**Product**
A two-tonne, ride-on battery mini excavator with a canopy, a levelling blade, a quick coupler and a grapple.

**Who needs it**
Plant-hire firms. Their customers clear and sort rubble in courtyards and buildings, where exhaust is banned and gates are narrow.

**Work**
- Carry 100 kg in the grapple over the side at full reach, within 75 % of the tipping load (ISO 10567). Where there is room to stand, tip at no less than 200 kg.
- Reach at least 3.2 m from the slewing axis to the tool's mount.
- Open the grapple to at least 700 mm.
- Work close along a wall.
- Level the ground across the full width on which it stands.
- Travel at 3.5 km/h or more; climb a 20° ramp.

**Size and transport**
- Pass a 1.1 m gate and a 2.6 m door.
- At most 2.5 t without driver, for a 3.5 t trailer.
- Sling points that hold twice its weight.

**Energy**
- 13 kW drive and a 51.2 V battery, so that ordinary mechanics may service it.
- Four hours at a mean draw of 4 kW; recharge within eight hours from a 230 V, 16 A socket.

**Must fit**
- Customers' tools: two 30 mm pins, 160 mm apart, between ears 154 mm apart inside.

**Safety**
- Canopy to the side load of ISO 3471.
- No movement while the driver boards; an emergency stop in reach.
- No dropped tool if oil pressure fails.

**Conditions**
- Outdoors, -10 to 40 °C, in rain, dust and rubble.

**Business**
- 300 a year, middle price. Hire firms repair machines themselves, so wear parts must be replaceable.
- The maker builds compact plant. It has fabrication, machining and paint shops, and suppliers of castings, forgings, mouldings, gears, hydraulics and electronics.

## Design

**What the brief asks of the structure**

The worst lift is 100 kg over the side at full reach. I allow 105 kg for coupler and grapple, so 205 kg hangs on the arm. Tipping over the front puts about (2,100 + 80 + 235) kg × 9.81 × 0.612 m = 14.5 kNm on the slewing ring.

**Decisions**

1. **A stance that changes.** With 50 mm of room each side, the gate allows a machine about 1,000 mm wide. I estimate that this tips at about 140 kg: only 5 kg inside the 75 % rule (105 kg), and short of 200 kg. Ballast alone would take 60 kg × 3.2 m / 1.3 m, or about 150 kg more iron. Instead, the side frames slide out 155 mm each, from 990 to 1,300 mm overall. With the driver aboard, this adds 21.4 kN × 0.155 m = 3.3 kNm, or about 100 kg at full reach; I estimate that it then tips at 235 kg. Each frame has two 76.2 mm square beams in greased sleeves, with 465 mm still inside when wide. One floating 50 mm cylinder moves both frames, each to its stop pins.

2. **One pump, not a motor on each axis.** The boom cylinder pushes 24.5 MPa × 2,827 mm² = 69 kN and moves at about 0.18 m/s. An electric screw would need 12 kW there, and similar motors elsewhere. One 13 kW motor and a 28 cm³ pump serve all axes: 28 cm³ × 2,400 rpm = 67 L/min. Above about 116 bar full flow would exceed 13 kW, so the pump has a power limiter.

3. **A boom that swings on its own post.** A fixed boom would force the whole body to turn beside a wall. The post swings 65° left and 50° right on a 50 mm king pin. Its hoses rise behind the pin.

4. **A fixed grapple.** On narrow tracks only 5 kg is left between the payload and the 75 % limit. A rotator would use that up several times over. Slew, swing and pitch aim the grapple instead.

5. **Battery as ballast.** The 215 kg pack stands behind the seat, and a cast-iron counterweight of about 215 kg wraps it.

**What each axis needs and gets**

Cylinder torques are taken at 245 bar, less 5 %.

- Boom: about 7.7 kNm at full reach; 69 kN × 0.27 m gives 17.8. At its lowest the lever falls to 0.11 m and gives 7.3 kNm, against about 4.3 needed.
- Arm: 2.5 kNm; the pulling side gives 7.7 with the arm out.
- Tool pitch: about 1.4 kNm; the mean over the stroke is 6.0, and the least, pulling with the tool curled right in, about 1.8.
- Swing: 1.4 kNm on a 10° cross slope; at least 4.7 at its ends.
- Slew: 205 kg × 9.81 × 3.56 m × sin 10° = 1.2 kNm, as the tail roughly balances boom and arm; motor and 85:17 gearing give 2.5. The ring's inner screws see 4 × 14.5 / (16 × 0.385) = 9.4 kN at most.
- Jaws: 7.5 kNm on average. Both jaws share it, so their tips close with 7.5 / (2 × 0.52 m) = 7 kN.
- Blade: lifting the machine's front asks 7.3 kN × 0.8 m = 5.8 kNm; the least it gives is 8.6.
- Tracks: 1,300 Nm / 0.145 m = 9.0 kN each. A 20° ramp asks about 7.3 kN in all, plus some 2 kN of rolling drag.

**Pivots that a hire depot can renew**

Hardened 42CrMo4 pins of 30, 35 and 50 mm run in greased steel bushes between dust seals. A bolt through a welded eye keeps each pin. At the boom's foot, 69 kN / (2 × 35 × 40 mm²) = 25 MPa; at the link between the jaws, when one jaw alone takes the force, 117 kN / (35 × 40 mm²) = 84 MPa. The blade's wear strips, 60 × 15.9 mm, are bolted on from behind. They are wear steel, as are the welded edges that back them, the coupler sides, tines and jaw levers.

**Holding tools and protecting the driver**

A fixed hook takes the tool's rear pin and a powered hook the front one. An M20 safety pin blocks the powered hook even without pressure.

The canopy has two hoops of 44.45 × 4.76 mm square tube. A post hinges at about 3.5 kNm. The rear posts are free over 0.73 m and the front ones over 1.54 m, so the frame bears about 19 + 9 = 28 kN sideways, where the standard asks 13.

The left console lifts 20° for boarding. A switch beneath it then shuts the valve's pilot supply. The red button below the seat drops the main contactor and the valve's supply.

**Making 300 a year**

- Frames, boom and arm: S355 plate, laser-cut to 9.5 mm and plasma-cut above that, folded where this saves seams, then welded. Casting these frames would need large patterns for few pieces.
- Sleeves and eyes: turned from tube, welded in and bored in line. The slewing seats are sunk after welding, so distortion does not reach the ring.
- Counterweight: sand-cast iron, with draft.
- Covers: folded 1.9 mm sheet. Console shells: vacuum-formed ASA.
- Bought: cylinders, pump, motors, valve, slewing ring, swivel joint, tracks, battery, electronics and seat.

**Hoses and cables**

Oil reaches the undercarriage through a swivel joint in the ring's centre. The front end's hoses pass through the swing post; all but the boom cylinder's two are clamped along the boom's back. Orange 70 mm² cables join battery, contactor box and inverter.

**Order of assembly and service**

1. Weld, bore and paint the frames; press in bushes and seals.
2. Build the side frames, slide them in and fit the stop pins, width cylinder, blade and tracks.
3. Bolt on the swivel and ring; lower the upper frame with its swing post.
4. Fit slew drive, battery, counterweight, valve, tank, cooler, power unit and electronics.
5. Add floor, seat stand, consoles, covers and canopy.
6. Pin on boom, arm, links, coupler and grapple; insert the battery's service plug last.

The floor plate lifts out over valve and slew motor with the seat in place. The return filter is drawn beside the seat, and the strainer through a door in the right skirt.

**Check against the brief**

- Payload of 100 kg within 75 %; 200 kg tipping load: estimated at 140 kg narrow and 235 kg wide; to be tested. If the narrow figure falls below 100 / 0.75 = 133 kg, the counterweight must grow. This holds with the grapple hanging down; held straight out, 100 kg breaks the 75 % rule on narrow tracks and could tip the machine. So a load chart on the kick plate, in the driver's view, gives the greatest load at each radius, for narrow and for wide tracks. Its figures come from the tipping tests, and no machine leaves without them.
- Reach: met, 3.56 m. Grapple opening: met, about 840 mm.
- Work along walls: met; with the body slewed 50° left and the boom swung 50° right, the boom runs straight ahead, 0.7 m × sin 50° = 0.54 m beside the slewing axis. The front handrail then stands 0.73 m out, so the boom works about 0.2 m from the wall.
- Levelling width: met, 1,300 mm with the blade's wings on.
- Speed: met, 1.33 rev/s × 0.912 m = 4.4 km/h. Ramp: met on pull.
- Gate: met, 990 mm, once both wings are taken off by hand. Door: met, 2.32 m over the aerial, with the boom lowered.
- Mass: met at the specified 2,100 kg. My sum of the parts is nearer 2,250 kg dry, which also passes; weigh the first machine.
- Slinging at twice the weight: to be tested. Both roof eyes are at the rear, and on them alone the machine would hang more than 20° nose-down. So the two lugs on the boom's back have 24 mm holes, for a shackle each, and a third sling holds the front there with the boom fully raised. Even the whole 2 × 2,250 kg × 9.81 = 44 kN would put only 77 MPa on the steel beside these holes, and 44 kN × 0.17 m = 7.5 kNm on the boom, where its cylinder holds 69 kN × 0.166 m = 11.5. That is for an upright sling. One that leans back to a common hook pulls the boom the other way, against the end of its cylinder's stroke: with about half the load and 30° of lean, 22 kN / cos 30° × (1.19 m × sin 30° - 0.17 m × cos 30°) = 11.4 kNm. So it must not lean further. The roof eyes also need a spreader beam, which keeps the pull in their plane.
- Drive and voltage: met, 13 kW and 51.2 V.
- Running time: 51.2 V × 400 Ah = 20.5 kWh, or 5.1 h at 4 kW; to be tested. Charging: met above 0 °C, 6.7 h at 60 A; missed in frost, when these lithium cells must not be charged. The pack must get a heater, which isn't in the model yet.
- Tool pins: met; the hooks have 31 mm slots for 30 mm pins 160 mm apart, and the coupler's 125 + 2 × 12.7 = 150.4 mm goes between ears 154 mm apart.
- Canopy: calculated only; to be tested.
- Boarding lock, emergency stop and tool retention: met by layout.
- Weather and dust: to be tested.
- Replaceable wear parts: met for pins, bushes, tracks, sprockets and the blade's wear strips, which reach 12 mm below the welded edges and so save these from being cut off and rewelded; missed for the grapple's tines, which must be cut off and rewelded. Before release, the tines must get bolted tips. It has to be worked out how the bolts fit in tines about 35 mm wide, beside the plate that joins the outer two, and what the tips weigh, as that eats into the 5 kg left on narrow tracks.
- Price: not costed; parts and labour at 300 a year have to be priced before release.

Weak spots that stay open: the tail sweeps a radius of 1.05 m, 0.4 m beyond the wide tracks. It could crush someone against a wall, so a camera on each rear post shows the driver the ground from 0.2 m beside the tail and from 0.45 m behind it, on a display that takes video. Someone who stands closer still shows from the chest up, but someone who crouches there stays hidden. So the tail must get a detector, low down, that stops the slewing. A 14 kN load on one idler brings the sleeve mouths to an estimated 315 MPa, close to the steel's 355; so the first machine is loaded in this way with strain gauges on them, before the series starts. The fatigue life of the welds there has to be worked out too; if either falls short, the collars round the mouths must get thicker. The model still lacks the tail's detector, the battery's heater and the bolted tips of the tines.

design.py (build123d, millimetres) builds the pieces and their assembly, and ends with product, the parts list, where each made piece names the folder of its shop programs. Its other words: bodies: what moves as one, the first standing still; joins: how the copies of a body hold; joints: a tree, each at 0 in the pose drawn; stops: copies that meet at the end of a range; loops: pins that close a linkage; couples: gears, screws, belts and cables; springs: their two ends; cables: drawn only; order: each copy with the way it comes from, and how far; show: about six seconds of the product at work; digs: goes into the ground; carries: the load of its use; yearly: how many are made in a year; spec: the ratings, loads, sizes and flows of such a product; drives: what moves each axis; tools: tool points with their payload. Part 1 of 7:

FILE: design.py
"""Two-tonne battery mini excavator with canopy, quick coupler and fixed grapple.

Its front is -y, its left is +x, and the slew axis is the origin. Boom, arm, tool and blade are
drawn each about its own pin, with X forward, Y up and Z across. Points in a plane are complex.
"""

import cmath
import math
from collections import defaultdict
from typing import NamedTuple

from build123d import *


# ================================================================ sizes

# Stock plate, by its nearest millimetre
T1, T2, T3, T5, T6, T8, T10 = 0.91, 1.9, 3.42, 4.76, 6.35, 7.94, 9.53
T13, T16, T19, T25, T38 = 12.7, 15.88, 19.05, 25.4, 38.1
CLEAR = {4: 4.5, 6: 6.6, 8: 9, 10: 11, 12: 13.5, 16: 17.5, 20: 21}  # holes for screws
COARSE = {4: 0.7, 6: 1, 8: 1.25, 10: 1.5, 12: 1.75, 16: 2, 20: 2.5}
SLIP = 0.4  # play of a boss or tube in the plate that it is welded into; plasma-cut holes are dressed to it
BLOCK, BLOCK_LENGTH = 19.05, 20  # tapped weld blocks

# Pins run greased in hardened steel bushes between dust seals, and are bolted across in welded eyes
PIN_PLAY, BUSH_PLAY, BUSH_PRESS, END_PLAY = 0.08, 0.04, 0.05, 1
EYE_LENGTH, KING_EYE_LENGTH, KEEPER_INSET, KEEPER_HOLE = 36, 48, 11, 8.5
LONG_EYE = 44  # in plate over 10 mm, so that the keeper bolt and its nut clear the weld
EYE = {30: 50.8, 35: 57.15, 50: 76.2}  # stock tube, by pin
BUSH = {20: (26, 20), 25: (32, 20), 30: (36, 30), 35: (41, 40), 50: (60, 50)}  # outside, length
SLEEVE = {30: 53.975, 35: 63.5, 50: 88.9}  # stock tube
LUG_GAP, JAW_GAP, RAM_GAP, LINK_GAP, TOOL_GAP, FOOT_GAP = 37, 47, 90, 125, 154, 172  # widths inside the forks
DUST_SEAL, LIP_SQUEEZE, GREASE_WAY, GREASE_HOLE, BUSH_HOLE = 3, 1, 6.8, 4, 5
NIPPLE_THREAD, WAY_THREAD = 5.5, 12
NIPPLE_INSET = 7  # from the end of a sleeve with one bush: over that bush's hole, and clear of the weld
NIPPLE_AT = {"Link sleeve": 23.5, "Knuckle sleeve": (LUG_GAP - END_PLAY) / 2 - NIPPLE_INSET, "Timing sleeve": (JAW_GAP - END_PLAY) / 2 - NIPPLE_INSET}  # beside the plate; the others in the middle

# Hoses and cables, by their outside. The big hose has a bore of 10, the pressure line 16, the return line 19
SMALL_HOSE, HOSE, BIG_HOSE, GUARDED_HOSE, PRESSURE_HOSE, RETURN_HOSE, SUCTION_HOSE = 8, 12, 17, 20, 24, 27, 48
TRACTION, LEAD, HARNESS, SIGNAL = 16, 8, 7, 4

# Tracks: 230 x 48 x 70
TRACK_WIDTH, TRACK_PITCH, TRACK_LINKS, SPROCKET_TEETH = 230, 48, 70, 19
PITCH_RADIUS = SPROCKET_TEETH * TRACK_PITCH / math.tau
TUMBLER = (TRACK_LINKS - SPROCKET_TEETH) * TRACK_PITCH / 4  # middle to sprocket or idler
BELT_INSIDE, BELT_OUTSIDE, AXLE_HEIGHT = 133, 165, 185
GAUGE, GAUGE_TRAVEL = 535, 155  # a track's middle when wide, and how far it draws in
FRAME_HALF, FRAME_TOP, FRAME_BOTTOM, FRAME_REAR = 62, 100, -107, 440
FRAME_INSIDE = FRAME_HALF - T6
ROLLER_RADIUS, ROLLER_HUB, ROLLER_HALF, ROLLERS_X, SHAFT_HOLE = 48, 24, 53.2, (-180, 75, 330), 26
ROLLER_Y = ROLLER_RADIUS - BELT_INSIDE
RIB_HALF, IDLER_SHOULDER, IDLER_HALF, YOKE_HALF = 12, 109, 33.5, 55
OIL_SEAL, OIL_SEAL_WIDTH, THRUST, OIL_PLUG_AT = {20: 32, 25: 38}, 7, 2, 21  # rollers and idlers are filled with oil between their bushes
IDLER_DISH = [(30, IDLER_HALF), (34, 9, 6), (88, 9, 6), (92, IDLER_HALF)]  # as cast
YOKE_BACK, YOKE_BASE, RECOIL, FORK_ROOT = -421, 22, 15, -472  # at the recoil's end the idler clears the tie bolt by 5
RUN_BACK, TAKE_UP, GREASE_PISTON = 40, 30, 30  # the ram's stroke: back to take the belt, and on for 60 mm of the belt's stretch
SPRING_FITTED, SPRING_FREE, SPRING_WIRE, SPRING_OUTER = 163, 191, 19.05, 96  # tied at 18 kN, twice a track's pull
SPRING_X = YOKE_BACK + T8
BULKHEAD_X, GREASE_X, GUIDE, GUIDE_LENGTH = -140, -165, 11.112, 245
BAFFLES_X, BEAM_BAFFLE = (0, 305), 28  # behind the gauge lugs and the drive plate; so far to the rear of a beam's middle
FORK_FRONT, FORK_TIES_X, FORK_RIB = -690, (-435, -300), 45  # for 8 kN across the idler
SKID = (160, 31.75, 22.225)
DRIVE_SPIGOT, DRIVE_CIRCLE, DRIVE_BOLTS, DRIVE_FLANGE = 140, 82.5, 8, 16
DRIVE_FRONT, DRIVE_RADIUS, DRIVE_TAPER, HOUSING_FRONT, HOUSING_DEEP = 290, 115, 10, 300, 68
HOUSING_RADIUS, HOUSING_FACE, COVER_FRONT = DRIVE_RADIUS - 4, -FRAME_HALF - T16 - HOUSING_DEEP, 440

# Centre frame
BEAM, BEAM_LENGTH, GUIDE_TUBE, GUIDE_WALL, BEAM_Z = 76.2, 620, 88.9, T5, 205  # greased, with 3.2 of play for the tubes' tolerance and the welding
BEAM_WALL, BEAM_CORNER = T10, 14
BEAMS_Y = {1: (-220, 110), -1: (-110, 220)}
GUIDE_HALF, GUIDE_PITCH = GAUGE - FRAME_HALF - GAUGE_TRAVEL, BEAMS_Y[-1][0] - BEAMS_Y[1][0]
MOUTH_LAND, MOUTH_RIM, MOUTH_TOP = 5, 12, 80  # a guide stands so far out of its collar; the collar's rim beside it, and its top over the beam's middle
GAUGE_LUG, STOP_X, STOP_SLOT, STROKE_SPARE, GUIDE_NIPPLE = 48, 288, GAUGE_TRAVEL + 2, 4, 270
STOP_PIN, STOP_PIN_LENGTH, STOP_BOSS, STOP_BOSS_LENGTH, STOP_KEEPER = 31.75, 37, 50.8, 20, 8  # one pin alone bears the cylinder's 48 kN, with 160 MPa on its slot
STOP_BORE, SLOT_WIDTH = STOP_PIN + 0.45, STOP_PIN + 4
SLOT_START = STOP_X + (SLOT_WIDTH - STOP_PIN) / 2 - (GAUGE - FRAME_HALF - BEAM_LENGTH / 2)  # from the beam's middle
CROSS_PLATE_Y = 165
WEB_BOTTOM, WEB_TOP, CENTRE_HALF = 143, 290, 300
PEDESTAL, PEDESTAL_WALL, SEAT_Z, SEAT_THICK, SEAT_BORE = 355.6, 9.525, 374, 22, 324
LUG_RELIEF = 24  # from the pedestal to the blade cylinder's lugs, which so clear the seat's tapped holes

# Slew ring, pinion and swivel
RING_OUTSIDE, RING_RACE, INNER_CIRCLE, OUTER_CIRCLE, RING_BOLTS, INNER_HEIGHT = 250, 212, 192.5, 235, 16, 45
MODULE, RING_TEETH, PINION_TEETH, PINION_WIDTH, PINION_BORE, BACKLASH = 4, 85, 17, 40, 26, 0.3
PINION_Y, PINION_Z = -MODULE * (RING_TEETH - PINION_TEETH) / 2, SEAT_Z + 2
SPLINES, SPLINE_OUTSIDE, SPLINE_WIDTH = 6, 32, 6  # ISO 14, 6 x 26 x 32
SLEW_SPIGOT, SLEW_SPIGOT_LENGTH, SLEW_FLANGE = 90, 40, 16
RING_PAD, PAD_OPENING, PILOT_RIM, PILOT_PLAY = 16, 209, 16, 0.1  # both seats are sunk after welding, and their rims centre the rings
BOLT_PORT, PORT_ANGLE, GEAR_NIPPLE = 30, 200, (-120, -120)  # under the floor plate: the inner ring's screws pass below the port
SLEW_BOLTS = [(x, PINION_Y + y) for x in (-52, 52) for y in (-52, 52)]
SWIVEL, SWIVEL_BOLTS = 100, [(x, y) for x in (-50, 50) for y in (-50, 50)]
STEM_FLAT, STEM_TOP, STEM_BOLT, TAB_Y, TAB_BOLTS, BUFFER, BUFFER_LENGTH = 40, 338, (0, 60), 70, [(-22, 125), (22, 125)], 32, 45
STEM_PORTS = [(15, 554, 590), (15, 526, 618), (-15, 554, 590), (-15, 526, 618)]  # y, and the heights of a pair; each fitting has room for its hexagon

# Blade
BLADE_Y, BLADE_Z, BLADE_ARM_X, BLADE_RANGE = -370, 230, 215, (-25.5, 16.5)
BLADE_HALF, WING, BLADE_HEIGHT, BLADE_RADIUS = 490, 158, 215, 450
BLADE_CENTRE = complex(1194, -77.5)  # of its curve
BLADE_BACK = BLADE_CENTRE.real - BLADE_RADIUS - T8
TONGUE, TONGUE_DEEP, TONGUE_WALL, TONGUE_LENGTH, DROP_PIN_AT, DROP_PIN_BACK = 76.2, 50.8, T6, 500, 450, 20
TONGUE_PLAY, TONGUE_HOLE = 3.1, 17.5  # for the tube's tolerance, folding, welding and paint
TONGUE_AT, TONGUE_Y = 395, BLADE_CENTRE.imag - TONGUE_PLAY / 2  # it lies on the beam's floor, and outweighs its wing, which so does not droop
BLADE_BEAM_HALF, BLADE_BEAM_X = (TONGUE + TONGUE_PLAY) / 2 + T6, BLADE_BACK - TONGUE_DEEP - TONGUE_PLAY - T6
EDGE, EDGE_PROUD, EDGE_LAND, EDGE_BEVEL = 50, 5, 5, 45  # welded behind the skin, it backs the wear strip
WEAR_STRIP, WEAR_PROUD, WEAR_SEAT = 60, 15, T8 + 0.45  # bolted on in front; flat, it seats on the skin's lower edge and on its own upper one
EDGE_BOLTS = {2 * BLADE_HALF: (-430, -300, -90, 90, 300, 430), WING: (-30, 30)}  # by the strip's length
EDGE_RIBS, WING_RIBS = (-470, 0, 470), (-62, 62)  # from the middle of blade and wing
BLADE_BASE, BLADE_ROD = complex(30, 125), complex(580, -70)  # raised, the cylinder's guard clears the swing post by 12
WEB_X = BLADE_ARM_X - LUG_GAP / 2  # outer face of the centre frame's webs

# Upper body
HALF, FRONT, TAIL, TAIL_RADIUS, SKIRT_LEAN = 490, -520, 1000, 200, 18
DECK_Z, CREASE_Z, FLOOR_Z, WAIST_Z, HOOD_Z = 452, 510, 710, 788, 1265
DECK_TOP, BEARER_Z, FLOOR_TOP, LID_Z = DECK_Z + T16, FLOOR_Z - T19, FLOOR_Z + T5, HOOD_Z - T8
RING_HEIGHT = DECK_Z - RING_PAD - SEAT_Z
TAIL_Y = TAIL - TAIL_RADIUS
RIB_X, NOSE_Y, NOSE_RADIUS, WEB_ANGLE = 90, -600, 62, -20  # the ribs' outer faces and front ends; where the nose's webs touch the king sleeve
SLOT_Y, HOSE_SLOT = -554, (-71, 71, -584, -534, 20)  # the hoses rise behind the closed nose
RIB_WAYS = [(-413, -220, 513, 630, 32), (-162, -126, 527, 608, 17), (-32, 32, 510, 634, 20)]  # for the hoses of front end, slew motor and swivel
BRAKE_WAY = (-70, 572)  # and for the slew brake's line
WALL_X = HALF - T2 - BLOCK_LENGTH  # outer face of the side walls
STAND_Y, STAND_BACK, STAND_HALF, WELL_HALF, LEDGE_Z, STAND_Z = 60, 530, 275, 400, 930, 1090
SLOPE = [(STAND_Y, 985), (455, HOOD_Z)]  # of the shoulders beside the seat
COVER_SCREW, COVER_BLOCKS, SKIRT_SCREW = (165, 930), [(560, 1210), (760, 850)], (55, 665)
VENT, VENT_PITCH, VENT_ROWS, LAST_VENT = (98, 13), (108, 22), 4, (666, 596)  # slots of the skirts
HOOD_SCREWS_X = (-250, 0, 250)
FLOOR_SCREWS, STRIP_SCREWS = ([(x, y) for x in (-430, -150, 150, 430)] for y in (-424, 90))
FLOOR_JOINT, LEDGE_SCREWS = 13, [(x, -4) for x in (-330, -110, 110, 330)]
FLOOR_HOLE, GROMMET, MAT = (-380, -380), 20, 10
STAND_SCREWS = [(x, STAND_Y - 24) for x in (-330, 0, 330)]
STAND_BLOCKS_X = (-330, 330)
SILL_HOLE, SILL_SCREWS, SILL_HOLES = 12, [(432, y) for y in (-340, -60)], [(467, -360 + 80 * k) for k in range(5)]
WEIGHT_WALL, WEIGHT_TOP, WEIGHT_INSET, WEIGHT_DRAFT = 58, 1060, 8, 1.2  # on narrow tracks the machine tips at 1.4 times its rated load
WEIGHT_HOLE, WEIGHT_BOLTS, WEIGHT_EYES = 42, [(x, TAIL - 40) for x in (-255, -85, 85, 255)], [(x, 914) for x in (-416, 416)]  # the last take eye bolts
DOWEL, DOWEL_LENGTH, WEIGHT_DOWELS = 12, 36, [(x, TAIL - 40) for x in (-170, 170)]
STOP_AT, HATCH = (350, 873), (-235, 255, 775, 1045)
KEY_AT, MASTER_AT = (-STOP_AT[0], STOP_AT[1]), (-STOP_AT[0], 815)
HATCH_SCREWS = [(x, z) for x in (HATCH[0] + 14, HATCH[1] - 14) for z in (HATCH[2] + 25, HATCH[3] - 25)]

# Power pack and electrics
CROSS_WALL_Y, LEAD_WAY = 550, (-420, 815)
BATTERY, BATTERY_Y, PAD, TERMINALS = (760, 340, 690), 733, 10, (-130, 560)
BATTERY_BOLTS, BATTERY_DOWELS = ([(x, BATTERY_Y + y) for x in (-410, 410) for y in row] for row in ((-130, 25), (-50,)))
SERVICE_AT, SERVICE_PLUG, SERVICE_SOCKET, SERVICE_DEEP, SERVICE_HOLE = (665, 1030), (52, 80), 50, 30, 130  # the service plug, in the pack's right side
TRAY_Z, MOTOR_Y, MOTOR_Z, MOTOR_FACE, BELL_LENGTH, ISOLATOR = 540, 380, 690, 25, 100, 30
MOTOR_BOLTS = [(x, MOTOR_Y + y) for x in (112, 263) for y in (-140, 140)]
BELL_FEET, MOTOR_FOOT = [(-52, MOTOR_Y + y) for y in (-102, 102)], TRAY_Z + T8 + ISOLATOR - MOTOR_Z
MOUNTS = MOTOR_BOLTS + BELL_FEET  # they stand round the weight of motor and pump together
BELL_BOLTS = [(y, z) for y in (-70, 70) for z in (-70, 70)]
PUMP_SPIGOT, PUMP_BOLTS = 101.6, [(-73, 0), (73, 0)]  # SAE B
MOTOR_SHAFT, PUMP_SHAFT = (14, -48, 20), (11, 46, -20)  # radius, tip, bearing
TANK_X, TANK_HALF, TANK_FRONT, TANK_REAR, TANK_TOP, FILTER_Y = -340, 95, 165, 485, 785, 400
FILTER_Z, FILTER_HOLE, FILTER_BOLTS, FILLER = TANK_TOP + T13, 71, [(0, -56), (0, 56)], 90
NECK, NECK_HEIGHT, CAP_THREAD = 80, 145, (76, 2, 14)  # the filter's neck stands through the seat stand; diameter, pitch and length of its thread
BREATHER_AT, BREATHER_SOCKET, BREATHER_RISE, BREATHER_THREAD = (-20, 305), 22, 75, (16.66, 1.337, 11)  # G3/8; near the tank's middle, which stays dry on a slope
SUCTION_AT, LEAKS_AT, DRAIN_Y, SIGHT_AT, TANK_BAFFLE_Y = (208, 517), [(255, 735), (255, 640)], 440, (330, 745), 325
SUCTION_BORE, SUCTION_THREAD, ELBOW, ELBOW_COLLAR, ELBOW_TAIL = 38, 42, 26, 14, 30  # 1 m/s at 67 L/min
CLEAN_OUT, CLEAN_OUT_AT, CLEAN_OUT_RIM, GASKET, GASKET_SQUEEZE = (100, 110), (265, 604), 18, 2, 0.3  # in the tank's outer side
CLEAN_OUT_SCREWS = [(i * (CLEAN_OUT[0] + CLEAN_OUT_RIM) / 2, j * (CLEAN_OUT[1] + CLEAN_OUT_RIM) / 2) for i in (-1, 0, 1) for j in (-1, 0, 1) if i or j]
DOOR_WAY, DOOR = (190, 360, 526, 684, 12), (160, 390, 516, 696, 10)  # in the right skirt, over the clean-out cover
DOOR_SCREWS = [(y, z) for y in (DOOR[0] + 14, DOOR[1] - 14) for z in (DOOR[2] + 25, DOOR[3] - 25)]
TANK_BOLTS = [(TANK_X + x, y) for x in (-40, 40) for y in (TANK_FRONT - 26, TANK_REAR + 26)]
COOLER_X, COOLER_Y = 410, 335
COOLER_BOLTS = [(COOLER_X, COOLER_Y + y) for y in (-170, 170)]
COOLER, COOLER_SEAL, SEAL_SQUEEZE, SEAL_WIDTH = (56, 300, 320), 6, 2, 12  # its fan draws the bay's air over the motor, and blows it out at the left skirt
DUCT_X, DUCT_TOP, DUCT_RIM = COOLER_X + COOLER[0] / 2 + COOLER_SEAL - SEAL_SQUEEZE, 798, 10
DUCT_ROOM, COLLAR_ROOM = 2, 1  # to the cross wall and to the skirt, for the scatter of folding and welding
WALL_WINDOW, OUTLET_TOP = (185, 725, 520, 805), 680
VALVE_X, SECTION, SECTIONS, VALVE_REAR, PORTS_Z = 275, 32, 11, -16, (545, 590)
VALVE_BOLTS = [(x, y) for x in (300, 400) for y in (-386, 44)]
STARTER_AT = (-410, -270)
STARTER_BOLTS = [(STARTER_AT[0], STARTER_AT[1] + y) for y in (-102, 102)]
SHELF_Z, SHELF_SCREWS = 850, [(s * (WALL_X - T6 - BLOCK / 2), y) for s in (-1, 1) for y in (200, 460)]
INVERTER_AT, CONTACTOR_AT, CONTROLLER_AT, CHARGER_AT = (140, 400), (-140, 400), (-120, 212), (0, 695)
EARTH_AT = (290, CHARGER_AT[1])
INVERTER_HEIGHT, FIN_HEIGHT, FINS, FIN_PITCH = 95, 45, 19, 9  # with 0.04 m3/s between its fins, 420 W warm it by 35 K
FAN, FAN_DEEP, FAN_BORE, FAN_PITCH, FAN_THREAD = 140, 38, 134, 124.5, 14
FAN_SCREWS, FIN_TOP = [(i * FAN_PITCH / 2, j * FAN_PITCH / 2) for i in (-1, 1) for j in (-1, 1)], INVERTER_HEIGHT + FIN_HEIGHT
FEET = {"inverter": (105, 70), "contactor": (95, 55), "controller": (102, 40), "charger": (225, 45)}
BOARD, BOARD_THICK, BOARD_HOLES = (140, 100), 1.6, [(x, y) for x in (-64, 64) for y in (-44, 44)]
CASE, CASE_BOSS, CASE_SCREWS = (184, 144, 75), 10, [(x, y) for x in (-84, 84) for y in (-64, 64)]
GLANDS_X, GLAND_Z, PLUGS_Y = [21 * (k - 2.5) for k in range(6)], 58, 40  # the mated plugs end at 38

# Canopy
POST, POST_WALL, POST_CORNER, POST_BEND, POST_X = 44.45, T5, 10, 135, 435  # the wall bears the side load of ISO 3471
POST_FRONT, POST_REAR, ROOF_Z, PIER_Z = -495, 665, 2255, 1526
PIER_FOOT_Z = HOOD_Z + T13
HOOP = [(POST_FRONT, FLOOR_Z + T10), (POST_FRONT, 1330), (-365, ROOF_Z), (POST_REAR, ROOF_Z), (POST_REAR, PIER_FOOT_Z)]
POST_INSIDE, ROOF_TOP = POST_X - POST / 2, ROOF_Z + POST / 2
ROOF_BARS_Y, REAR_BAR_ANGLE, CROSS_BAR_Z, CROSS_BAR, CROSS_BAR_WALL = (-120, 190, 500), 25, 1275, 31.75, 3  # the fourth bar joins the rear bends
PIER_HALF, PIER_FRONT, PIER_REAR, PIER_LEANS = 33, 586, 824, (12, 6)  # inside, at its foot; the leans of its front and rear
PIER_Y, PIER_FOOT, PIER_PAD = 702, (84, 332), 66
PIER_HOLES = [(x, y) for x in (-24, 8) for y in (-148, 148)]
PIER_BOLTS = [(s * (POST_X + x), PIER_Y + y) for s in (-1, 1) for x, y in PIER_HOLES]
FOOT_BOLTS = [(x, -462) for x in (-370, -140, 140, 370)]
HUMP_FRONT, HUMP_REAR, HUMP_TOP = 582, 799, PIER_Z - 28
HUMP_SCREWS = [(x, y) for x in (-300, 300) for y in (HUMP_FRONT - 22, HUMP_REAR + 22)]
RAIL, RAIL_BEND = 19.05, 32
POST_LEAN = cmath.rect(1, cmath.phase(complex(*HOOP[2]) - complex(*HOOP[1])))
RAIL_TOP = [complex(*HOOP[1]) + (475 + 1j * out) * POST_LEAN for out in (90, POST / 2)]
FRONT_RAIL = [(POST_X, POST_FRONT - POST / 2, 1212), (POST_X, -580, 1212), *[(POST_X, p.real, p.imag) for p in RAIL_TOP]]
PIER_LEAN = cmath.rect(1, math.radians(90 - PIER_LEANS[0]))
RAIL_FOOT = [complex(PIER_FRONT, PIER_FOOT_Z) + (102 + 1j * out) * PIER_LEAN for out in (62, T6)]
REAR_RAIL = [(POST_X, y, z) for y, z in ((POST_REAR - POST / 2, 1708), (590, 1708), (485, 1640), (485, 1450), *[(p.real, p.imag) for p in RAIL_FOOT])]
AERIAL_AT, BOTTLE_Y, DISPLAY_Z, PANE = (388, -235), 735, 1325, 4
SKYLIGHT, TAPE, TAPE_WIDTH = (-368, 368, -418, -157, 55), 2.3, 15  # the tape yields as the pane grows in the sun
TYPE_PLATE_AT, RIVET_HOLE, RIVETS, POST_BOSSES = (250, 778), 3.3, [(x, z) for x in (-44, 44) for z in (-22, 22)], (768, 630)  # a boss low on the left post, and one so far up its slope
CHART, CHART_AT, CHART_RIVETS = (160, 104), (-250, 785), [(x, z) for x in (-72, 72) for z in (-44, 44)]  # the load chart faces the driver
CAMERA_Z = 2080  # of the rear cameras' screws

# Seat and controls
SEAT_BOLTS = [(x, y) for x in (-140, 140) for y in (130, 400)]
CONSOLE_X, CONSOLE_Y, CONSOLE_RISE, CONSOLE_LIFT = 338, 250, 26, 20
LEDGE_HOLE_Y = CONSOLE_Y + 75
LEDGE_HOLES = [(s * CONSOLE_X, LEDGE_HOLE_Y) for s in (-1, 1)]
CONSOLE = [(-260, 35), (-95, 30), (-10, 160), (-60, 290), (-190, 335), (-335, 335), (-385, 270), (-345, 135)]
CONSOLE_STUDS, SHELL_DEEP, SHELL_WALL, SHELL_DRAFT = [(-315, 255), (-235, 95), (-85, 200)], 55, 2.4, 12
SENSOR_AT, SENSOR_GAP, SENSOR_LENGTH = (-65, -13), 0.3, 30  # it sees the left console's foot when that is down
SHELL_RIM, STICK_PIVOT, STICK_LEAN = T8 / 2 + 0.3, 14, 16
SHELL_HOLES, SHELL_HOLE = [(5, 30), (6, 45)], 14  # on which edge of the front, and how far along it
STUD, STUD_END, STUD_HOLE, STICK_X, STICK_SCREWS = 15.875, 9, 18, -240, [(-50, -24), (50, 24)]
GRIP_AT, GRIP_LEAN = complex(-364, 296), 116
PIVOT_BUSH, PIVOT_GAP = (16, 18, 24, 4.5, 1), T8 + 2.1  # bore, outside, flange, length, flange's thickness
STRUT_BASE, STRUT_ROD, STRUT_PIN, STRUT_EYE = complex(-172, -10), complex(-5, 50), 10, 24  # a gas spring lifts the left console and locks it, up or down
STRUT_POST, STRUT_HOLE, STRUT_FORK, STRUT_SHOULDER = complex(19, 62), 10.2, STRUT_EYE + 2 * T8, 40  # both its eyes lie in forks
TRIGGER_X, BOWDEN_WAY = 13, complex(-62, 82)
DOZER_RUN, DOZER_PLATE, DOZER_SCREWS, DOZER_PIVOT, DOZER_THROW = 75, (66, 58), [(-22, -19), (22, 19)], 20, 15  # the blade's lever, behind the right joystick
PANEL = {"Width switch": 70, "Coupler switch": 125, "Buzzer": 180}  # up the right shoulder
PANEL_X, HORN_SCREW, HORN_DROP = -432, (155, 662), 72  # the horn hangs behind the left apron's slots
PEDAL_Y, LEVER_X, PEDAL_SCREWS = -350, 32, [(x, y) for x in (-66, 66) for y in (-385, -315)]
ROCKER_Z, PEDAL_Z, LEVER_SOCKET, LEVER_THROW = 742, 958, 36, 8
LEVER = [(PEDAL_Y, 775), (PEDAL_Y, 835), (-425, 935), (-245, 1495)]

# Swing post; its X runs forward from the king pin
KING_Y, SWING, SWING_RANGE = -700, 10, (-50, 65)
KING_BOTTOM, KING_TOP = DECK_Z - 2, FLOOR_Z + 2
KING_SLEEVE, KING_PLAY = KING_TOP - KING_BOTTOM + END_PLAY, 1  # the play at the thrust washers is twice the welded fork's scatter
KING_GAP = KING_TOP - KING_BOTTOM + 2 * THRUST + KING_PLAY
KING_Z, KING_PIN = (KING_BOTTOM + KING_TOP) / 2, KING_GAP + 2 * KING_EYE_LENGTH
POST_BACK, SWING_Z = 105, 580
SWING_LEVER, SWING_BASE, LEVER_FRONT, ANCHOR_REAR = complex(25, 180), complex(-310, 20), 230, 100
FOOT, BOOM_BASE = complex(160, 820), complex(320, 600)

# Boom
BOOM_LENGTH, BOOM_ANGLE, BOOM_RANGE, BOOM_HALF = 1730, 63, (-110, 5), 65
BOOM_INSIDE = BOOM_HALF - T5
BELLY = [(170, 22), (915, 297, 250), (1540, 10)]
BACK = [(1610, 134), (913, 517, 330), (70, 71)]
BOOM_ROD, ARM_BASE, HAND_HOLE = complex(945, 175), complex(1090, 540), (1280, 215)  # with the arm drawn in, its cylinder clears the boom's back by 8
LAMP_RUN, LAMP_DROP, LAMP_TILT, LAMP_SCREWS, LAMP_LEAD = 122, 35, 35, [(50, -20), (50, 20)], 95  # between the belly's lugs, aimed at the tool
SLING_EYE, SLING_HOLE = (1040, 605), 24  # in both back lugs, for the third sling
STRAP_RUN, STRAP = 640, 50
CLIPS, CLIP_ANGLE, CLIP_LEG = [complex(1400, 141), complex(1649, 153)], -25, 62
BAFFLE_RUNS, BAFFLE = (700, 332), (7, 167)
NECK_GUIDE, NECK_GUIDE_ACROSS, GUIDE_LANE = 540, 49, 14  # clear of the cylinder
CLAMPS_AT, LANES, PORT_LANE = (230, 520), {"coupler": (10, SMALL_HOSE), "pitch": (25, BIG_HOSE), "grapple": (42, HOSE), "arm": (59, BIG_HOSE)}, 14

# Arm and tool linkage
ARM_LENGTH, ARM_ANGLE, ARM_RANGE, ARM_HALF = 1070, -61, (-26, 92), RAM_GAP / 2
ARM_INSIDE = ARM_HALF - T5
ARM_BELLY, ARM_BACK = [(-24, -50), (1058, -37.5)], [(1058, 39), (-62, 141)]
ARM_END = [(-62, 16), (-30, -46)]  # with the arm drawn in, the cylinder's rod and the hoses pass over this bevel
ARM_ROD, PITCH_BASE, LINK_PIVOT = complex(-185, 165), complex(183, 255), 950
HEEL_TIES, HEEL_TIE = [(-10, 255), (95, 272)], 12.7
TAP_AT, TAP_SCREWS = (485, 22), [(455, 22), (515, 22)]
UNION_SCREW, UNION_LEG, UNION_ANGLE, UNION_HALF, UNION_OUT = (625, 52), 58, -10, 58, 17  # on each side, where the coupler's hose is joined
SIDE_LINK, H_LINK, H_LINK_INSIDE = 200, 180, 34
TOOL_ANGLE, PITCH_RANGE, TOOL_LEVER = -9, (-95, 80), 135

# Coupler and grapple, about the arm's nose
REAR_PIN, FRONT_PIN = complex(89, -160), complex(249, -160)
HOOK_PIVOT, LOCK_BASE, SAFETY_PIN = complex(235, -72), complex(42, -88), complex(312, -102)
LOCK_ROD, HOOK_RANGE, HOOK_SLOT = complex(188, -135), (-28, 0), 31
CLEVIS, CLEVIS_PIN, SAFETY, SAFETY_PLAY = 45, 16, 20, 5.5  # the safety pin goes in wherever the hook stops, within this play
SPARE_HOLE, COUPLER_PIN = complex(284, -77), LINK_GAP + LONG_EYE + T13 + T6
BRIDGE, LANYARD_AT = [(320, -58), (298, -34), (205, 4)], (66, 20)  # the safety pin's lanyard is screwed to the bridge
DISC_Y, DISC_X, DISC_RADIUS = -226, 170, 150
JAW_BASE, OUTER_HUB, INNER_HUB = complex(358, -332), complex(275, -578), complex(75, -578)
JAW_ROD, JAW_RANGE = complex(65, -458), (-10, 42)
INNER_TIMING, OUTER_TIMING = complex(107, -644), complex(212, -540)  # one jaw alone puts 117 kN on the link, 84 MPa on its bushes
JAW_TUBE, JAW_TUBE_WALL, TIE, THIN_TIE = 41.275, 7.938, 25.4, 15.875  # the tubes are open at their ends
OUTER_INSIDE, INNER_TINES = 57, (-137, 0, 137)
OUTER_TUBES, OUTER_TIES = [(335, -668), (445, -768)], [(516, -822), (550, -897)]
INNER_TUBES, INNER_TIE = [(25, -672), (-85, -768)], (-180, -897)
OUTER_BACK = [(482, -742), (352, -630), (330, -580)]


# ================================================================ geometry that the sizes give

def turned(angle):
    return cmath.rect(1, math.radians(angle))


def heading(way):
    return math.degrees(cmath.phase(way))


def xy(point):
    return (point.real, point.imag)


def meet(a, reach_a, b, reach_b):
    """The point that lies so far from a and from b, to the left of the way from a to b."""
    span = abs(b - a)
    return a + (b - a) / span * cmath.rect(reach_a, math.acos((reach_a**2 + span**2 - reach_b**2) / (2 * reach_a * span)))


def lengths(pivot, base, rod, angles):
    """A cylinder's lengths when its rod's pin has turned so far about the pivot."""
    return sorted(abs(pivot + (rod - pivot) * turned(angle) - base) for angle in angles)


def knuckle(pitch):
    """Where the side links and the H link meet, on the arm."""
    return meet(LINK_PIVOT, SIDE_LINK, ARM_LENGTH + TOOL_LEVER * turned(TOOL_ANGLE - ARM_ANGLE + pitch), H_LINK)


class Ram(NamedTuple):
    """A double-acting cylinder: bore, rod, pins, the forks that its eyes fill, and its lengths."""

    bore: float
    rod: float
    pins: tuple
    gaps: tuple
    shut: float
    out: float
    neck: float = 60
    guard: float = 0
    hooded: bool = False

    @property
    def radius(self):
        return self.bore / 2 + 6

    @property
    def floor(self):
        return self.shut - self.neck - GLAND - PISTON - (self.out - self.shut)

    @property
    def port(self):
        return self.floor + 12


GLAND, PISTON, GUARD_SCREWS = 32, 28, (-62, -92)
KING = complex(0, KING_Y)
SWING_ROD = KING + SWING_LEVER.conjugate() * turned(SWING - 90)
SWING_TRAVEL = tuple(angle - SWING for angle in SWING_RANGE)
CLIP_SCREWS = [CLIPS[0] + 1j * CLIP_LEG * turned(CLIP_ANGLE), CLIPS[1] - 1j * CLIP_LEG * turned(CLIP_ANGLE)]
GAUGE_PIN = GAUGE - FRAME_HALF - GAUGE_LUG
BLADE_SWEEP = math.degrees(math.asin(BLADE_HEIGHT / 2 / BLADE_RADIUS))
EDGE_LEAN = turned(BLADE_SWEEP - math.degrees((EDGE / 2 - EDGE_PROUD) / BLADE_RADIUS))
BOLT_PORT_AT = xy(INNER_CIRCLE * turned(PORT_ANGLE))
REAR_BAR = complex(POST_REAR - POST_BEND, ROOF_Z - POST_BEND) + (POST_BEND - T2) * turned(REAR_BAR_ANGLE)
ARM_HEEL = BOOM_LENGTH + ARM_ROD * turned(ARM_ANGLE - BOOM_ANGLE)
BOOM_EYE = FOOT + BOOM_ROD * turned(BOOM_ANGLE)
GAUGE_RAM = Ram(50, 25, (30, 30), (LUG_GAP, LUG_GAP), 2 * (GAUGE_PIN - GAUGE_TRAVEL) - STROKE_SPARE, 2 * GAUGE_PIN + STROKE_SPARE)
BLADE_RAM = Ram(65, 30, (30, 30), (LUG_GAP, LUG_GAP), *lengths(0, BLADE_BASE, BLADE_ROD, BLADE_RANGE), 120, 300)
SWING_RAM = Ram(60, 30, (30, 30), (LUG_GAP, LUG_GAP), *lengths(KING, SWING_BASE, SWING_ROD, SWING_TRAVEL), 90)
BOOM_RAM = Ram(60, 35, (35, 35), (FOOT_GAP, RAM_GAP), *lengths(FOOT, BOOM_BASE, BOOM_EYE, BOOM_RANGE), 115, 640, hooded=True)
ARM_RAM = Ram(60, 35, (35, 35), (RAM_GAP, RAM_GAP), *lengths(BOOM_LENGTH, ARM_BASE, ARM_HEEL, ARM_RANGE), 115, 540)
PITCH_RAM = Ram(55, 30, (35, 30), (RAM_GAP, LINK_GAP - 2 * EYE_LENGTH - END_PLAY), *sorted(abs(knuckle(a) - PITCH_BASE) for a in PITCH_RANGE), 115, 540, hooded=True)
LOCK_RAM = Ram(32, 20, (30, CLEVIS_PIN), (LINK_GAP, T25), *lengths(HOOK_PIVOT, LOCK_BASE, LOCK_ROD, HOOK_RANGE))
JAW_RAM = Ram(60, 30, (30, 35), (TOOL_GAP, JAW_GAP), *lengths(INNER_HUB, JAW_BASE, JAW_ROD, JAW_RANGE))
STRUT = Ram(18, 10, (STRUT_PIN,) * 2, (STRUT_EYE,) * 2, *lengths(0, STRUT_BASE, STRUT_ROD, (0, -CONSOLE_LIFT)))


def bolt_circle(radius, count, centre=0):
    return [xy(centre + radius * turned((k + 0.5) * 360 / count)) for k in range(count)]


def feet(unit, centre=(0, 0)):
    return [(centre[0] + i * FEET[unit][0], centre[1] + j * FEET[unit][1]) for i in (-1, 1) for j in (-1, 1)]


# ================================================================ sketch tools

UP = (Align.CENTER, Align.CENTER, Align.MIN)
DOWN = (Align.CENTER, Align.CENTER, Align.MAX)
SIDE_VIEW = Plane.YZ  # sketch in y and z, extrude to +x
FRONT_VIEW = Plane.XZ  # sketch in x and z, extrude to -y


def boss(centre, radius):
    """A corner of an outline that runs round this centre."""
    return (*(centre if isinstance(centre, tuple) else xy(complex(centre))), 0, radius)


def outline(*corners):
    """A face through corners (x, y), rounded corners (x, y, radius) and, counter-clockwise, bosses."""
    nodes = [(complex(*c[:2]), *(*c[2:], 0, 0)[:2]) for c in corners]
    ways = [cmath.rect(1, cmath.phase(b - a) - math.asin((rb - ra) / abs(b - a))) for (a, _, ra), (b, _, rb) in zip(nodes, nodes[1:] + nodes[:1])]
    turns = []
    for (centre, rounding, radius), before, after in zip(nodes, ways[-1:] + ways, ways):
        back = rounding * math.tan(abs(cmath.phase(after / before)) / 2)
        turns.append((centre - (1j * radius + back) * before, before, centre - (1j * radius - back) * after))
    edges = []
    for (start, way, end), (following, _, _) in zip(turns, turns[1:] + turns[:1]):
        if abs(end - start) > 1e-6:
            edges.append(Edge.make_tangent_arc(xy(start), xy(way), xy(end)))
        if abs(following - end) > 1e-6:
            edges.append(Edge.make_line(xy(end), xy(following)))
    return Face(Wire(edges))


def beside(point, before, after, distance):
    """A path's corner, moved so far to its left."""
    turn = cmath.phase(after / before)
    return point + 1j * distance * before * cmath.rect(1 / math.cos(turn / 2), turn / 2)


def folded(thickness, inside, *corners):
    """The section of a folded sheet that lies to the left of a path. A corner may give its own radius on the path."""
    points = [complex(*c[:2]) for c in corners]
    ways = [(b - a) / abs(b - a) for a, b in zip(points, points[1:])]
    near, far = [], []
    for corner, point, before, after in zip(corners, points, ways[:1] + ways, ways + ways[-1:]):
        turn = cmath.phase(after / before) if before != after else 0
        radius = corner[2] if len(corner) > 2 else inside + thickness * (turn > 0)
        near.append((*xy(point), radius * bool(turn)))
        far.append((*xy(beside(point, before, after, thickness)), (radius - math.copysign(thickness, turn)) * bool(turn)))
    return outline(*near, *far[::-1])


def holes(diameter, *centres):
    """Takes round holes out of the open sketch."""
    with Locations(*[c if isinstance(c, tuple) else xy(complex(c)) for c in centres]):
        Circle(diameter / 2, mode=Mode.SUBTRACT)


def window(x0, x1, y0, y1, radius=0):
    """A rectangle by its sides."""
    return outline((x0, y0, radius), (x1, y0, radius), (x1, y1, radius), (x0, y1, radius))


def bore_holes(plane, diameter, depth, centres):
    """Sinks flat-bottomed holes into the open part, against the plane's normal."""
    with Locations(*[plane.location * Pos(*c) for c in centres]):
        Cylinder(diameter / 2, depth, align=DOWN, mode=Mode.SUBTRACT)


def end_holes(half, d, depth, point):
    """Drills both ends of the open part along Z."""
    for side in (-1, 1):
        section = [(0, half + 1), (d / 2, half + 1), (d / 2, half - depth), (0, half - depth - point)]
        revolve(Plane.XZ * outline(*[(r, side * z) for r, z in section]), mode=Mode.SUBTRACT)


def level(z):
    return Plane.XY.offset(z)


def both_sides(*corners):
    """The corners of an outline's +x half, and their mirror images."""
    return [*corners, *[(-c[0], *c[1:]) for c in corners[::-1] if c[0]]]


def gear(teeth, root, tip, thickness, rounding=0):
    """Involute teeth of 20 degrees between two radii, so thick on the pitch circle; one stands on +X."""
    pitch, pressure = MODULE * teeth / 2, math.radians(20)
    base = pitch * math.cos(pressure)
    start = max(base, root)

    def half(radius):
        slope = math.acos(min(base / radius, 1))
        return thickness / (2 * pitch) + math.tan(pressure) - pressure - math.tan(slope) + slope

    def point(radius, angle):
        return xy(cmath.rect(radius, angle))

    edges, step, radii = [], math.tau / teeth, [start + (tip - start) * (k / 6) ** 1.5 for k in range(7)]
    for middle in (k * step for k in range(teeth)):
        edges += [Edge.make_spline([Vector(point(r, middle + side * half(r))) for r in radii]) for side in (-1, 1)]
        edges.append(Edge.make_three_point_arc(point(tip, middle - half(tip)), point(tip, middle), point(tip, middle + half(tip))))
        a, b = middle + half(start), middle + step - half(start)
        ends = a + rounding / root, b - rounding / root
        edges.append(Edge.make_three_point_arc(point(root, ends[0]), point(root, middle + step / 2), point(root, ends[1])))
        for angle, end in zip((a, b), ends * bool(rounding)):
            edges += [Edge.make_line(point(start, angle), point(root + rounding, angle)), Edge.make_tangent_arc(point(root + rounding, angle), point(-1, angle), point(root, end))]
    return Face(Wire(edges))


# ================================================================ screws, pins, eyes and bushes

HEXAGON = {6: (10, 4), 8: (13, 5.3), 10: (16, 6.4), 12: (18, 7.5), 16: (24, 10)}  # ISO 4017: flats, head
SOCKET = {4: (7, 3), 6: (10, 5), 8: (13, 6), 10: (16, 8), 12: (18, 10)}  # ISO 4762: head, key
BUTTON = {6: (10.5, 3.3, 4), 8: (14, 4.4, 5)}  # ISO 7380: head, height, key
SHOULDER = {10: (16, 7, 5, 8, 13), 16: (24, 11, 8, 12, 18)}  # ISO 7379: head, height, key, thread, its length
LOCK_NUT = {8: (6.8, 9.2), 10: (8.4, 11.4), 12: (10.8, 14.4)}  # ISO 7040: hexagon, overall
WELD_NUT = {6: (10, 5), 8: (14, 6.5), 10: (17, 8)}  # DIN 928: square, height


def make_bolt(d, length):
    flats, head = HEXAGON[d]
    with BuildPart() as part:
        with BuildSketch():
            RegularPolygon(flats / 2, 6, major_radius=False)
        extrude(amount=head)
        Cylinder(d / 2, length, align=DOWN)
    return part.part


def make_cap_screw(d, length):
    head, key = SOCKET[d]
    with BuildPart() as part:
        Cylinder(head / 2, d, align=UP)
        Cylinder(d / 2, length, align=DOWN)
        with BuildSketch(level(d)):
            RegularPolygon(key / 2, 6, major_radius=False)
        extrude(amount=-d / 2, mode=Mode.SUBTRACT)
    return part.part


def make_button_screw(d, length):
    head, height, key = BUTTON[d]
    with BuildPart() as part:
        with BuildSketch(FRONT_VIEW):
            add(outline((0, -length), (d / 2, -length), (d / 2, 0), (head / 2, 0), (head / 2, 0.4 * height), (0.65 * key, height), (0, height)))
        revolve()
        with BuildSketch(level(height)):
            RegularPolygon(key / 2, 6, major_radius=False)
        extrude(amount=-height / 2, mode=Mode.SUBTRACT)
    return part.part


def make_set_screw(d, length):
    with BuildPart() as part:
        Cylinder(d / 2, length, align=DOWN)
        with BuildSketch():
            RegularPolygon(d / 4, 6, major_radius=False)
        extrude(amount=-d / 2, mode=Mode.SUBTRACT)
    return part.part


def make_nut(d):
    flats, (hexagon, overall) = HEXAGON[d][0], LOCK_NUT[d]
    with BuildPart() as part:
        with BuildSketch():
            RegularPolygon(flats / 2, 6, major_radius=False)
        extrude(amount=hexagon)
        Cylinder(0.46 * flats, overall, align=UP)
        Hole(d / 2)
    return part.part


def make_thin_nut(d):
    with BuildPart() as part:
        with BuildSketch():
            RegularPolygon(HEXAGON[d][0] / 2, 6, major_radius=False)
        extrude(amount=d / 2)
        Hole(d / 2)
    return part.part


def make_weld_nut(d):
    square, height = WELD_NUT[d]
    with BuildPart() as part:
        Box(square, square, height, align=UP)
        Hole(d / 2)
    return part.part


def make_rivet():
    """As set, on the type plate."""
    grip = T1 + T3
    with BuildPart() as part:
        with BuildSketch(FRONT_VIEW):
            add(outline((0, -grip - 1.8), (2.6, -grip - 1.8, 1.7), (2.6, -grip), (1.5, -grip), (1.5, 0), (2.6, 0), (2.6, 1.8, 1.7), (0, 1.8)))
        revolve()
    return part.part


def make_ring(outside, inside, length):
    with BuildPart() as part:
        Cylinder(outside / 2, length, align=UP)
        Hole(inside / 2)
    return part.part


def make_bush(d):
    """Those of the pivots have a hole that leads the grease to their grooves."""
    outside, length = BUSH[d]
    with BuildPart() as part:
        Cylinder((outside + BUSH_PRESS) / 2, length, align=DOWN)
        chamfer(part.edges().filter_by(GeomType.CIRCLE), 0.5)
        Hole((d + BUSH_PLAY) / 2)
        if d in SLEEVE:
            bore_holes(SIDE_VIEW.offset(outside), GREASE_HOLE, outside, [(0, -BUSH_HOLE)])
    return part.part


def make_seal(d, outside, width):
    """A steel case that is pressed into its seat, and a lip that hugs the pin."""
    case, lip = (outside + BUSH_PRESS) / 2, (d - LIP_SQUEEZE) / 2
    with BuildPart() as part:
        with BuildSketch(FRONT_VIEW):
            add(outline((case, -width), (case, 0), (lip + 1, 0), (lip, -width / 3), (lip, -2 * width / 3), (lip + 1, -width)))
        revolve()
    return part.part


def nipple_size(off_middle):
    """A nipple that stands beside a welded plate is the small one."""
    return 6 if off_middle else 8


def make_grease_nipple(d=8):
    with BuildPart() as part:
        with BuildSketch(FRONT_VIEW):
            add(outline((0, -NIPPLE_THREAD), (d / 2, -NIPPLE_THREAD), (d / 2, 3), (2.3, 5), (3.25, 7), (2.2, 9.5), (0, 9.5)))
        revolve()
        with BuildSketch():
            RegularPolygon((d + 1) / 2, 6, major_radius=False)
        extrude(amount=3)
    return part.part


def grease_way(end, middle):
    """Drills the open pin from its lower end, which is tapped M8, up to a hole across."""
    floor = middle + GREASE_HOLE
    section = [(0, end), (4, end), (4, end + WAY_THREAD), (GREASE_WAY / 2, end + WAY_THREAD), (GREASE_WAY / 2, floor), (0, floor + 0.3 * GREASE_WAY)]
    revolve(Plane.XZ * outline(*section), mode=Mode.SUBTRACT)
    bore_holes(SIDE_VIEW.offset(50), GREASE_HOLE, 50, [(0, middle)])


def eye_length(d, long=False):
    return KING_EYE_LENGTH if d == 50 else LONG_EYE if long else EYE_LENGTH


def make_eye(d, long=False):
    length = eye_length(d, long)
    with BuildPart() as part:
        Cylinder(EYE[d] / 2, length, align=UP)
        Hole(d / 2)
        chamfer(part.edges().filter_by(GeomType.CIRCLE), 1)
        with Locations((0, 0, length - KEEPER_INSET)):
            Cylinder(KEEPER_HOLE / 2, 2 * EYE[d], rotation=(0, 90, 0), mode=Mode.SUBTRACT)
    return part.part


def make_sleeve(d, gap, nipple=0):
    with BuildPart() as part:
        Cylinder(SLEEVE[d] / 2, gap - END_PLAY)
        Hole(BUSH[d][0] / 2)
        chamfer(part.edges().filter_by(GeomType.CIRCLE), 1)
        if nipple is not None:
            bore_holes(SIDE_VIEW.offset(SLEEVE[d]), nipple_size(nipple), SLEEVE[d], [(0, nipple)])
    return part.part


def make_pin(d, length, keepers=1, centres=3.5):
    """Hardened, and ground between its centre holes or centreless; it lies below z = 0."""
    radius = (d - PIN_PLAY) / 2
    end = [(0, -centres), *[(centres / math.sqrt(3), 0)] * bool(centres), (radius - 1, 0), (radius, -1)]
    with BuildPart() as part:
        with BuildSketch(FRONT_VIEW):
            add(outline(*[(r, -length - z) for r, z in end], *end[::-1]))
        revolve()
        with Locations(*[(0, 0, z) for z in (-KEEPER_INSET, KEEPER_INSET - length)[:keepers]]):
            Cylinder(KEEPER_HOLE / 2, 2 * d, rotation=(0, 90, 0), mode=Mode.SUBTRACT)
    return part.part


def make_short_pin(eye=EYE_LENGTH):
    """Its sleeve has no room for a nipple, so the grease comes through the pin."""
    length = LUG_GAP + 2 * eye
    with BuildPart() as part:
        add(make_pin(30, length))
        grease_way(-length, -length / 2)
    return part.part


def make_weld_block():
    with BuildPart() as part:
        Box(BLOCK, BLOCK, BLOCK_LENGTH, align=DOWN)
        Hole(8 / 2)
    return part.part


def make_tube(d, wall, length):
    with BuildPart() as part:
        Cylinder(d / 2, length)
        if wall:
            Hole(d / 2 - wall)
    return part.part


def make_box_tube(width, height, wall, corner, length):
    with BuildPart() as part:
        with BuildSketch():
            RectangleRounded(width, height, corner)
            RectangleRounded(width - 2 * wall, height - 2 * wall, corner - wall, mode=Mode.SUBTRACT)
        extrude(amount=length / 2, both=True)
    return part.part


def make_bent_rod(points):
    with BuildPart() as part:
        with BuildLine() as path:
            FilletPolyline(*points, radius=RAIL_BEND)
        with BuildSketch(Plane(points[0], z_dir=Vector(points[1]) - Vector(points[0]))):
            Circle(RAIL / 2)
        sweep(path=path.wire())
    return part.part

# ================================================================ cylinders: X from base to rod, ports on +Y, guard on -Y

def eye_nipple(ram, end):
    """Adds one to an eye of the open part. The narrow eyes are greased through their pins."""
    if ram.gaps[end] > LUG_GAP:
        with Locations(FRONT_VIEW.offset(ram.pins[end] / 2 + 10.5)):
            add(make_grease_nipple())


def make_barrel(ram):
    nose, radius, cap = ram.shut - ram.neck, ram.radius, max(ram.floor - 40, 48)
    with BuildPart() as part:
        with BuildSketch():
            add(outline((cap, 0), (ram.floor - 0.1, 0), (ram.floor - 0.1, ram.bore / 2), (nose - GLAND + 0.1, ram.bore / 2), (nose - GLAND + 0.1, ram.rod / 2 + 0.05),
                        (nose, ram.rod / 2 + 0.05), (nose, radius - 6), (nose - 6, radius + 2), (nose - 26, radius + 2), (nose - 28, radius), (cap, radius, 10)))
        revolve(axis=Axis.X)
        Cylinder(ram.pins[0] / 2 + 11, ram.gaps[0] - END_PLAY)
        Box(cap + 2, 38, 32, align=(Align.MIN, Align.CENTER, Align.CENTER))
        with Locations((ram.port, radius + 8, 0)):  # port block with its load-holding valve
            Box(34, 26, 2 * PORT_LANE + 22)
        with Locations((nose - GLAND - 12, radius + 7, 0)):
            Box(22, 22, 22)
        with BuildSketch(SIDE_VIEW.offset(ram.port)):  # pipe to the rod side
            with Locations((radius + 10, 0)):
                Circle(6)
        extrude(amount=nose - GLAND - 12 - ram.port)
        eye_nipple(ram, 0)
        Hole((ram.pins[0] + BUSH_PLAY) / 2)
    return part.part


def make_rod(ram):
    end = ram.floor - ram.shut
    with BuildPart() as part:
        with BuildSketch():
            add(outline((end, 0), (0, 0), (0, ram.rod / 2), (end + PISTON, ram.rod / 2), (end + PISTON, ram.bore / 2 - 0.05), (end, ram.bore / 2 - 0.05)))
        revolve(axis=Axis.X)
        Cylinder(ram.pins[1] / 2 + 11, ram.gaps[1] - END_PLAY)
        eye_nipple(ram, 1)
        Hole((ram.pins[1] + BUSH_PLAY) / 2)
        if ram.guard:
            with BuildSketch():
                add(window(GUARD_SCREWS[1] - 13, GUARD_SCREWS[0] + 13, -ram.radius - 4, 0))
            extrude(amount=12, both=True)
            bore_holes(FRONT_VIEW.offset(ram.radius + 4), 8, 18, [(x, 0) for x in GUARD_SCREWS])
    return part.part


def make_guard(ram):
    half = ram.radius + 4 + T3
    with BuildPart() as part:
        with BuildSketch(SIDE_VIEW.offset(-45)):
            add(folded(T3, 4, (12, half), (18 - half, half), (-half, half - 18), (-half, 18 - half), (18 - half, -half), (12, -half)))
        extrude(amount=45 - ram.guard)
        if ram.hooded:  # its back runs on over the rod's eye, with a slot for the grease gun
            with BuildSketch(FRONT_VIEW.offset(half)):
                add(outline((-45, -18), (15, -18, 4), (15, 18, 4), (-45, 18)))
                add(window(-50, 30, -9, 9, 4), mode=Mode.SUBTRACT)
            extrude(amount=-T3)
        bore_holes(FRONT_VIEW.offset(half), CLEAR[8], T3, [(x, 0) for x in GUARD_SCREWS])
    return part.part


# ================================================================ side frames: X rearward, Y up from the axles, Z across

def on_track(run):
    """The place so far along the belt from its rear end, with X outward from the line of the axles."""
    bow, straight = math.pi * PITCH_RADIUS, 2 * TUMBLER
    laps, run = divmod(run + bow / 2, bow + straight)
    angle = math.degrees(min(run, bow) / PITCH_RADIUS) - 90
    return Rot(0, 0, 180 * laps) * Pos(TUMBLER - max(run - bow, 0), 0) * Rot(0, 0, angle)


def make_track_belt():
    half, links = TRACK_WIDTH / 2, [on_track(k * TRACK_PITCH) for k in range(TRACK_LINKS)]
    with BuildPart(mode=Mode.PRIVATE) as lug:
        for radius, shrink in ((BELT_OUTSIDE - 10, 0), (AXLE_HEIGHT + 1, 9)):
            with BuildSketch(SIDE_VIEW.offset(radius)):
                add(outline((shrink - 50, 16), (8 - shrink, 16), (36 - shrink, 62), (36 - shrink, half - 1 - shrink / 2), (shrink - 26, half - 1 - shrink / 2), (shrink - 26, 62)))
        loft(ruled=True)
    lugs = (lug.part, mirror(lug.part, Plane.XY))
    with BuildPart() as part:
        with BuildSketch():
            SlotCenterToCenter(2 * TUMBLER, 2 * BELT_OUTSIDE)
            SlotCenterToCenter(2 * TUMBLER, 2 * BELT_INSIDE, mode=Mode.SUBTRACT)
        extrude(amount=half, both=True)
        add([link * lugs[k % 2] for k, link in enumerate(links)])
        with BuildSketch():
            SlotCenterToCenter(2 * TUMBLER, 2 * AXLE_HEIGHT)
        extrude(amount=half + 1, both=True, mode=Mode.INTERSECT)
        with BuildSketch(level(RIB_HALF + 2), level(-RIB_HALF - 24)):  # guide horns of the steel cores
            with Locations(*[on_track((k + 0.5) * TRACK_PITCH) for k in range(TRACK_LINKS)]):
                add(outline((BELT_INSIDE + 3, -14), (BELT_INSIDE + 3, 14), (BELT_INSIDE - 22, 7), (BELT_INSIDE - 22, -7)))
        extrude(amount=22)
        with BuildSketch():  # windows for the sprocket's teeth
            with Locations(*links):
                add(window(BELT_INSIDE - 4, BELT_OUTSIDE + 4, -13, 13))
        extrude(amount=RIB_HALF, both=True, mode=Mode.SUBTRACT)
    return part.part


def make_left_frame_half():
    with BuildPart() as part:
        with BuildSketch(Plane.ZY):
            add(folded(T6, 15, (FRAME_HALF, FRAME_BOTTOM), (FRAME_HALF, FRAME_TOP), (0, FRAME_TOP)))
        extrude(amount=800, both=True)
        with BuildSketch():
            add(outline((-715, -80, 55), (-520, FRAME_BOTTOM, 100), (FRAME_REAR, FRAME_BOTTOM, 15), (FRAME_REAR, 120), (FORK_ROOT, 120), (FORK_ROOT, 66, 6), (-715, 66, 50)))
            holes(CLEAR[10], *[(x, ROLLER_Y) for x in ROLLERS_X])
            holes(30, (GREASE_X, 0))
        extrude(amount=FRAME_HALF + 1, both=True, mode=Mode.INTERSECT)
    return part.part


def make_right_frame_half():
    return mirror(make_left_frame_half(), Plane.XY)


def beside_drive(x, radius):
    """The point at x on the upper of the two lines that taper forward from a circle about the sprocket."""
    taper = math.radians(DRIVE_TAPER)
    return complex(x, radius / math.cos(taper) - (TUMBLER - x) * math.tan(taper))


def drive_outline(front, radius, rounding=0):
    corner = beside_drive(front, radius)
    return outline((*xy(corner.conjugate()), rounding), boss(TUMBLER, radius), (*xy(corner), rounding))
